We supply research and diagnostic laboratories, which use a fresh pipette tip for every sample.
We need a plain, unfiltered, disposable tip for hand-held 10 µL pipettes.

1. **Volume and price.** 50 million a year, at no more than 0.5 euro cents each in bulk. To limit waste, a tip weighs no more than 0.13 g.
2. **Pipette.** The tip fits a plastic cone that is 3.1 mm across at its end, widens by 0.07 mm per mm and goes 5 mm into the tip. The cone may arrive 0.3 mm off the tip's centre.
3. **Hold and seal.** Airtight when seated. Pushing on takes no more than 30 N, ejecting from a normal seat no more than 25 N.
4. **Ejector.** A sleeve round the cone, 4.2 mm bore and 5.5 mm outside, waits up to 2 mm above the seated tip and has a 4 mm stroke.
5. **Rack.** Holes are 4.0 mm across at 9 mm pitch, with 30 mm from the deck's top to the floor. Users push the pipette into racked tips. A careless push of 100 N must not split a tip or force it through the deck.
6. **Reach.** The tip reaches the bottom of a tube 21 mm deep while the pipette stays outside. Its last 5 mm are no thicker than 1.6 mm, and its end is no more than 1 mm across.
7. **Reading.** Users see the liquid and can check 2 µL and 10 µL by eye, to within 10%. At 10 µL the liquid stays at least 10 mm from the pipette.
8. **Touching off.** The end is pressed against vessel walls with up to 0.5 N sideways. It must not stay bent or break the seal.
9. **Environment.** Water, buffers, ethanol and dilute bleach at 4 to 70 °C; empty tips are autoclaved at 121 °C for 20 minutes. Nothing may leach into the sample.

**Design reasoning**

## What the tip has to withstand

Four cases size the tip. Heights run from the mouth, the wide end.

- **Seating:** 30 N at most, yet airtight.
- **Careless push:** 100 N from the cone into the rack's deck. I size the shoulder for 111 N.
- **Touching off:** 0.5 N sideways at the far end.
- **Autoclave:** 121 °C, empty and unloaded.

At half a cent, a second material or any joining step is hard to afford. I look for one piece from one shot.

## Choosing the layout

| Choice | Taken | Alternative | Why the alternative loses |
|---|---|---|---|
| Seal | two thin rings moulded in the socket | plain taper gripping the whole cone | up to 84 N to seat |
| Seal material | same as the tip | soft ring moulded in | second shot and second material, against the price |
| Bore | funnel, then slim barrel | one straight cone to the end | 0.48 mm of height per µL at the 10 µL level, against 0.73 mm |
| Volume marks | steps in the outside | printed lines | extra operation, and ink near the sample |
| Collar | thin sleeve with ribs | solid sleeve of the same diameter | adds about 0.02 g and uses up the mass allowance |

The plain taper's force follows from 0.035 mm of press on the diameter, as on the tightest sealing ring. Stretching the roughly 0.65 mm wall takes about 4.3 MPa. Over 51 mm² of contact, at 0.385 N of push per N of grip (friction of 0.35), that is 84 N. Even if the cone gives enough to halve it, it exceeds 30 N.

## Gripping the cone without a hard push

The socket wall is relieved, so it clears the seated cone by 0.055 mm a side. Only two rings touch:

- **Sealing ring** at 3.2 mm: crest Ø3.201, pressed by 0.025 mm on the diameter.
- **Guide ring** at 0.8 mm: crest Ø3.379, pressed by 0.015 mm.

The cone moves freely for 4.64 mm, meets the sealing ring, and meets the guide ring 0.14 mm later. I estimate 1200 N of radial grip per mm of press, still to be tested. The grip is then 1200 × 0.04 = 48 N. With friction of 0.25 and the cone's slope, seating takes 48 × 0.285 = 13.7 N and ejecting 48 × 0.215 = 10.3 N.

Both crests are held to ±0.01 mm on the diameter, so the tightest rings press by 0.06 mm together and grip with 72 N. Even at friction of 0.35, seating then takes 72 × 0.385 = 28 N and ejecting 72 × 0.315 = 23 N. Rings that press by 0.04 and 0.02 mm, held only to ±0.02 mm, would take up to 46 and 38 N.

The rings stand 2.4 mm apart to stop rocking. A side load of 0.5 N at the end, 28 mm beyond the sealing ring, puts 0.5 × 28 / 2.4 = 5.8 N on the guide ring and 6.3 N on the sealing ring. One side of a ring lifts at half its grip: 9 N for the guide ring, 15 N for the sealing ring. On the loosest rings these fall to 3 and 9 N, so the guide ring can lift and the tip rock slightly, while the sealing ring should stay pressed all round.

A flare of Ø3.9 at the mouth, 0.5 mm deep, catches a cone up to 0.4 mm off centre. Without it the mouth would be Ø3.56 and catch only 0.23 mm.

Past the seat the wall returns to the full taper between 5.3 and 5.5 mm. The cone's end meets this ramp 0.4 mm too deep, so the force rises, but there is no hard stop.

## Hanging in the rack, coming off the pipette

The collar ends in a flat shoulder at 5.0 mm. The cone below starts at Ø3.8 and passes the 4.0 mm hole. Its 0.1 mm root radius just fits inside the hole's edge.

Six ribs, 0.4 mm wide at the flange and 0.32 mm at the shoulder, end in the same plane. They raise the bearing area from 3.3 to 4.1 mm², so 111 N gives 27 MPa, against roughly 40 MPa compressive yield. They also give fingers a hold. The collar steps in by 0.11 mm a side between 3.3 and 3.45 mm.

The Ø6.0 × 0.6 mm flange stiffens the mouth and takes the ejector. Its flat face runs from Ø3.9 to Ø5.6 and covers the whole sleeve. Neighbours in the rack stay 3 mm apart. The rings let go after 0.36 mm, and the sleeve has at least 2 mm of working stroke.

## Reaching and reading 10 µL

The length is 31.2 mm, of which 26.2 mm hangs below the shoulder. That clears the rack's floor by 3.8 mm and reaches 5.2 mm beyond the depth of the tube.

The bore narrows in a funnel from 9.5 to 12.3 mm, then runs smoothly to a Ø0.35 orifice with a parallel land 0.25 mm long. Outside steps end at 16.8 and 25.0 mm. The bore between each step and the orifice holds 9.99 and 1.97 µL.

The nose tapers from Ø1.4 to Ø0.85 with walls of at least 0.25 mm. The thin end face gives a drop little to cling to. Under 0.5 N sideways, the nose root sees 0.5 × 6.2 mm / 0.223 mm³ = 14 MPa.

## Material and tooling at 50 million a year

| Piece | Material | Process |
|---|---|---|
| Tip, 1 off | clear medical polypropylene | injection moulding, 64-cavity hot-runner mould |

Polypropylene bears the autoclave and the listed liquids, and stretches enough to release the rings from the mould. Polystyrene softens below 121 °C. Polycarbonate bears the heat but costs more and is too stiff for these rings.

At a 6 s cycle, 64 cavities need about 1300 hours a year. The process shapes the tip in these ways:

- **Draw along the axis.** Outside diameters fall from the flange to the orifice, and collar and ribs have 0.5° of draft. No seam runs along the barrel.
- **One core pin forms the whole bore.** The bore only narrows, apart from the rings. The sealing ring stretches from Ø3.201 to Ø3.319 as it leaves its groove, or 3.7%; the guide ring stretches 3.4%. I allow 5%. The grooves are ground to their final size after the first shots, to hold both crests to ±0.01 mm, and samples from every cavity are gauged.
- **A slender pin needs support at both ends.** Its pilot runs through the orifice into a vented nose bush, where the air also escapes.
- **Release.** The rings keep the tip on the pin as the mould opens. A stripper ring then pushes on the flat mouth face.
- **Gate on the flange's rim,** away from the seal and the sample.

## From mould to rack

There are no bought parts and nothing to join. Tips are stripped, taken by a robot, checked by camera for flash and short shots, turned point down, racked or bagged, and sterilised.

## Check against the brief

| Target | Verdict |
|---|---|
| 0.5 cents | Not costed; one material, one shot and no joining serve it |
| 0.13 g | Met: 123 mm³ × 0.90 mg/mm³ = 0.11 g |
| Cone 0.3 mm off centre | Met: 0.4 mm |
| Airtight seat | To be tested |
| 30 N on, 25 N off | To be tested. Nominal 13.7 and 10.3 N; the tightest rings, 0.01 mm small, give 72 × 0.385 = 28 and 72 × 0.315 = 23 N even at friction of 0.35. Tests must confirm both forces on the tightest rings, as the 1200 N per mm is an estimate, and show that the loosest stay airtight, also under 0.5 N sideways |
| Ejector | Met: free after 0.36 mm of at least 2 mm |
| Rack hole, pitch and depth | Met: Ø3.8, or just under Ø4.0 over the root radius; 3 mm between tips, 26.2 mm below deck |
| 100 N push | Not shown, and to be tested: 24 MPa on the shoulder, but up to 31 MPa in the neck, about the tensile yield of clear polypropylene. The rings' share of the push must be worked out, or the neck thickened, before release |
| Reach and slim end | Met: 26.2 mm; Ø1.29 at 5 mm from the end, Ø0.85 at the end |
| 2 and 10 µL within 10% | Marks lie at 1.97 and 9.99 µL as drawn; reading by eye to be tested, as 10% of 2 µL is only 0.3 mm of height |
| Liquid 10 mm from the pipette | Met: 11.8 mm |
| 0.5 N sideways | To be tested, for bending at 70 °C and for the seal; 14 MPa is well under yield at room temperature but close to it at 70 °C, where the nose root must be made thicker if it stays bent |
| Liquids and leaching | Resistance met by polypropylene; leaching to be tested on the chosen grade |
| Autoclave | Material met; ring sizes afterwards to be tested |

**Weak spots still open**

- The wall just below the shoulder is only 0.29 mm thick. The 31 MPa assumes that the whole push enters below it; the rings should take part, but how much isn't worked out yet. If too little, a shallower relief must thicken this wall.
- Without a hard stop, a careless push flattens the rings and jams the tip. If the cone goes 1 mm too deep, its Ø3.1 end sits in a Ø2.98 bore and stretches the wall by 4%. I estimate up to 85 N to eject it, to be tested.
- The throat wall is nearly 0.8 mm thick and fills through that thin neck. Sinks and warp need checking on first shots.
- Any sideways shift of the core pin comes straight off the 0.25 mm nose wall.

design.py (build123d, millimetres) builds the pieces and their assembly, and ends with product, the parts list, where each made piece names the folder of its shop programs. Its other words: bodies: what moves as one, the first standing still; order: each copy with the way it comes from, and how far; yearly: how many are made in a year; spec: the ratings, loads, sizes and flows of such a product.

FILE: design.py
"""10 uL pipette tip: one clear polypropylene moulding, standing on its mouth."""
import math

from build123d import *


# Outside; heights run from the mouth
LENGTH = 31.2
DRAFT = 0.5
FLANGE_D, FLANGE_H, FLANGE_R = 6.0, 0.6, 0.2
COLLAR_D, SHOULDER_D, COLLAR_H = 4.8, 4.5, 5.0  # its shoulder rests on a rack's deck
LEDGE_Z, LEDGE_H = 3.3, 0.15  # the ring round the collar: a bevelled ledge, behind which the sealing ring lies
CONE_D = 3.8  # passes the 4.0 hole of a rack (tip hole 10)
WAIST_D, WAIST_Z = 3.4, 10.0
CONE_END_D = 2.55
MARK_10_Z, MARK_2_Z, MARK_H = 16.8, 25.0, 0.2  # the steps that mark 10 and 2 uL
BARREL_D, BARREL_END_D = 2.2, 1.8
NOSE_D, NOSE_END_D = 1.4, 0.85
ROOT_R = 0.1  # inside corners at the flange and the shoulder

RIBS, RIB_W, RIB_D = 6, 0.4, 5.4
RIB_ANGLE = -99

# Bore
SOCKET_D, SOCKET_TAPER = 3.4, 0.07  # tip 10
PIPETTE_D, SEAT_DEPTH = 3.1, 5.0  # tip cone 10: its end face, and how deep that seats
LEAD_D, LEAD_H = 3.9, 0.5  # flare that centres the cone
SEAL_Z, SEAL_W = 3.2, 0.5  # the sealing ring; the cone bears only on it and on the guide ring
SEAL_PRESS = 0.025  # on the diameter of tip cone 10 at its seat; both rings' crests are held to +-0.01
GUIDE_Z, GUIDE_W, GUIDE_PRESS = 0.8, 0.3, 0.015  # the guide ring keeps the tip from rocking
RELIEF = 0.08  # a side: the wall clears the cone, yet the rings strip off the core pin
RELIEF_H, RELIEF_RAMP = 5.3, 0.2  # past the seat the full taper returns and brakes the cone
SOCKET_H = 9.5
THROAT_D, THROAT_Z, THROAT_R = 1.55, 12.3, 3.0
NOSE_WALL = 0.25  # leaves an orifice of 0.35
ORIFICE_D = NOSE_END_D - 2 * NOSE_WALL
LAND_H = 0.25  # parallel end of the bore

# Use
RING_GRIP = 1200  # N on a plastic cone per mm of a ring's press: wall, crest and cone all give
FRICTION = 0.25  # dry polypropylene on the cone
OVERLOAD_N = 111  # the hardest push of a hand
GRAMS = 0.11


def socket_r(z):
    return (SOCKET_D - SOCKET_TAPER * z) / 2


def ring(z, width, press):
    """Foot, crest and foot of a ring in the relieved socket."""
    crest_d = PIPETTE_D + SOCKET_TAPER * (SEAT_DEPTH - z) - press
    below, above = z - width / 2, z + width / 2
    return (socket_r(below) + RELIEF, below), (crest_d / 2, z), (socket_r(above) + RELIEF, above)


def at_heights(sketch, *heights):
    return sketch.vertices().filter_by(lambda v: v.X > 0 and any(math.isclose(v.Y, z) for z in heights))


def make_outside():
    """The tip's outer form, solid."""
    slope, ledge_top = math.tan(math.radians(DRAFT)), LEDGE_Z + LEDGE_H
    with BuildPart() as outside:
        with BuildSketch(Plane.XZ) as profile:
            Polygon(
                (0, 0), (FLANGE_D / 2, 0), (FLANGE_D / 2, FLANGE_H),
                (COLLAR_D / 2, FLANGE_H), (COLLAR_D / 2 - slope * (LEDGE_Z - FLANGE_H), LEDGE_Z),
                (SHOULDER_D / 2 + slope * (COLLAR_H - ledge_top), ledge_top), (SHOULDER_D / 2, COLLAR_H),
                (CONE_D / 2, COLLAR_H), (WAIST_D / 2, WAIST_Z), (CONE_END_D / 2, MARK_10_Z - MARK_H),
                (BARREL_D / 2, MARK_10_Z), (BARREL_END_D / 2, MARK_2_Z - MARK_H),
                (NOSE_D / 2, MARK_2_Z), (NOSE_END_D / 2, LENGTH), (0, LENGTH),
                align=None,
            )
            fillet(profile.vertices().group_by(Axis.X)[-1], FLANGE_R)
            fillet([at_heights(profile, z).sort_by(Axis.X)[0] for z in (FLANGE_H, COLLAR_H)], ROOT_R)
        revolve(axis=Axis.Z)

        # Ribs, from inside the collar's wall out to RIB_D
        with BuildSketch(Plane.XY.offset(FLANGE_H)):
            with PolarLocations((CONE_D + RIB_D) / 4, RIBS, RIB_ANGLE):
                RectangleRounded((RIB_D - CONE_D) / 2, RIB_W, RIB_W / 3)
        extrude(amount=COLLAR_H - FLANGE_H, taper=DRAFT)
    return outside.part


def make_bore():
    """The passage from the mouth to the orifice, solid."""
    guide, seal = ring(GUIDE_Z, GUIDE_W, GUIDE_PRESS), ring(SEAL_Z, SEAL_W, SEAL_PRESS)
    ramp_end = RELIEF_H + RELIEF_RAMP
    with BuildPart() as bore:
        with BuildSketch(Plane.XZ) as profile:
            with BuildLine():
                Polyline((0, LENGTH), (0, 0), (LEAD_D / 2, 0), (socket_r(LEAD_H) + RELIEF, LEAD_H), guide[0])
                ThreePointArc(*guide)
                Line(guide[-1], seal[0])
                ThreePointArc(*seal)
                Polyline(seal[-1], (socket_r(RELIEF_H) + RELIEF, RELIEF_H), (socket_r(ramp_end), ramp_end),
                         (socket_r(SOCKET_H), SOCKET_H), (THROAT_D / 2, THROAT_Z),
                         (NOSE_D / 2 - NOSE_WALL, MARK_2_Z), (ORIFICE_D / 2, LENGTH - LAND_H),
                         (ORIFICE_D / 2, LENGTH), (0, LENGTH))
            make_face()
            fillet(at_heights(profile, SOCKET_H, THROAT_Z), THROAT_R)
        revolve(axis=Axis.Z)
    return bore.part


def make_tip():
    outside, bore = make_outside(), make_bore()
    with BuildPart() as tip:
        add(outside)
        add(bore, mode=Mode.SUBTRACT)
    return tip.part


if __name__ == "__main__":
    tip = make_tip()
    assembly = Compound(children=[
        Location((0, 0, 0)) * tip,  # Tip-1
    ])

SEAL_WAY = round(SEAL_PRESS / SOCKET_TAPER, 2)  # the cone's travel from touching each ring to its seat
GUIDE_WAY = round(GUIDE_PRESS / SOCKET_TAPER, 2)
SEATED_GRIP = RING_GRIP * (SEAL_PRESS + GUIDE_PRESS)
FIRST_GRIP = RING_GRIP * (SEAL_PRESS - GUIDE_PRESS)  # of the sealing ring alone, as the guide ring touches
PUSH, PULL = FRICTION + SOCKET_TAPER / 2, FRICTION - SOCKET_TAPER / 2  # force along the axis per N of grip
HANG = round(LENGTH - COLLAR_H, 1)  # what hangs under a rack's deck
WEIGHT_N = round(GRAMS * 9.81 / 1000, 4)
IN_SOCKET = [round(socket_r(COLLAR_H / 2), 1), 0, COLLAR_H / 2]
ON_FLANGE = [(LEAD_D + FLANGE_D) / 4, 0, 0]

product = {
    "name": "10 uL pipette tip",
    "yearly": 50_000_000,
    "pieces": {"Tip": {"folder": "tip", "material": "PP medical", "finish": "clear"}},
    "bodies": {"tip": ["Tip-1"]},
    "order": [{"put": ["Tip-1"]}],
    "spec": {
        "size": [FLANGE_D, FLANGE_D, LENGTH],
        "grams": GRAMS,
        "mates": [["Tip-1", "tip 10"]],
        "wetted": ["Tip-1"],
        "meets": ["water", "ethanol", "bleach", "autoclave"],
        "range_c": [4, 121],  # liquids to 70 C; 121 C only empty, in the autoclave
        # Liquid rises only to the 10 uL mark; above it the passage carries the pipette's air
        "flows": [{"of": "water", "in": [0, 0, LENGTH - LAND_H], "out": [0, 0, LEAD_H], "bore": ORIFICE_D}],
        # The push enters by the socket and leaves by the shoulder into a rack's deck
        "loads": [{"on": "Tip-1", "newtons": OVERLOAD_N, "way": [0, 0, -1], "at": [0, 0, COLLAR_H]}],
        # The hand holds the pipette, whose cone and ejector work the tip; "grip" names the tip
        "acts": [
            {"act": "tip on", "mate": "tip cone 10", "from": 0, "to": SEAT_DEPTH,
             "grip": "Tip-1", "at": IN_SOCKET, "by": ["friction of the two rings on the pipette's cone"],
             "curve": [[0, 0], [SEAT_DEPTH - SEAL_WAY, 0], [SEAT_DEPTH - GUIDE_WAY, round(PUSH * FIRST_GRIP, 1)],
                       [SEAT_DEPTH, round(PUSH * SEATED_GRIP, 1)]], "source": "worked"},
            {"act": "lift", "mate": "tip hole 10", "from": 0, "to": HANG,
             "grip": "Tip-1", "at": IN_SOCKET, "by": ["its weight"],
             "curve": [[0, WEIGHT_N], [HANG, WEIGHT_N]], "source": "worked"},
            {"act": "tip eject", "mate": "tip cone 10", "from": 0, "to": SEAT_DEPTH,
             "grip": "Tip-1", "at": ON_FLANGE, "by": ["friction of the two rings on the pipette's cone"],
             "curve": [[0, 0], [0.02, round(PULL * SEATED_GRIP, 1)], [GUIDE_WAY, round(PULL * FIRST_GRIP, 1)],
                       [SEAL_WAY, 0], [SEAT_DEPTH, 0]], "source": "worked"},
        ],
    },
}
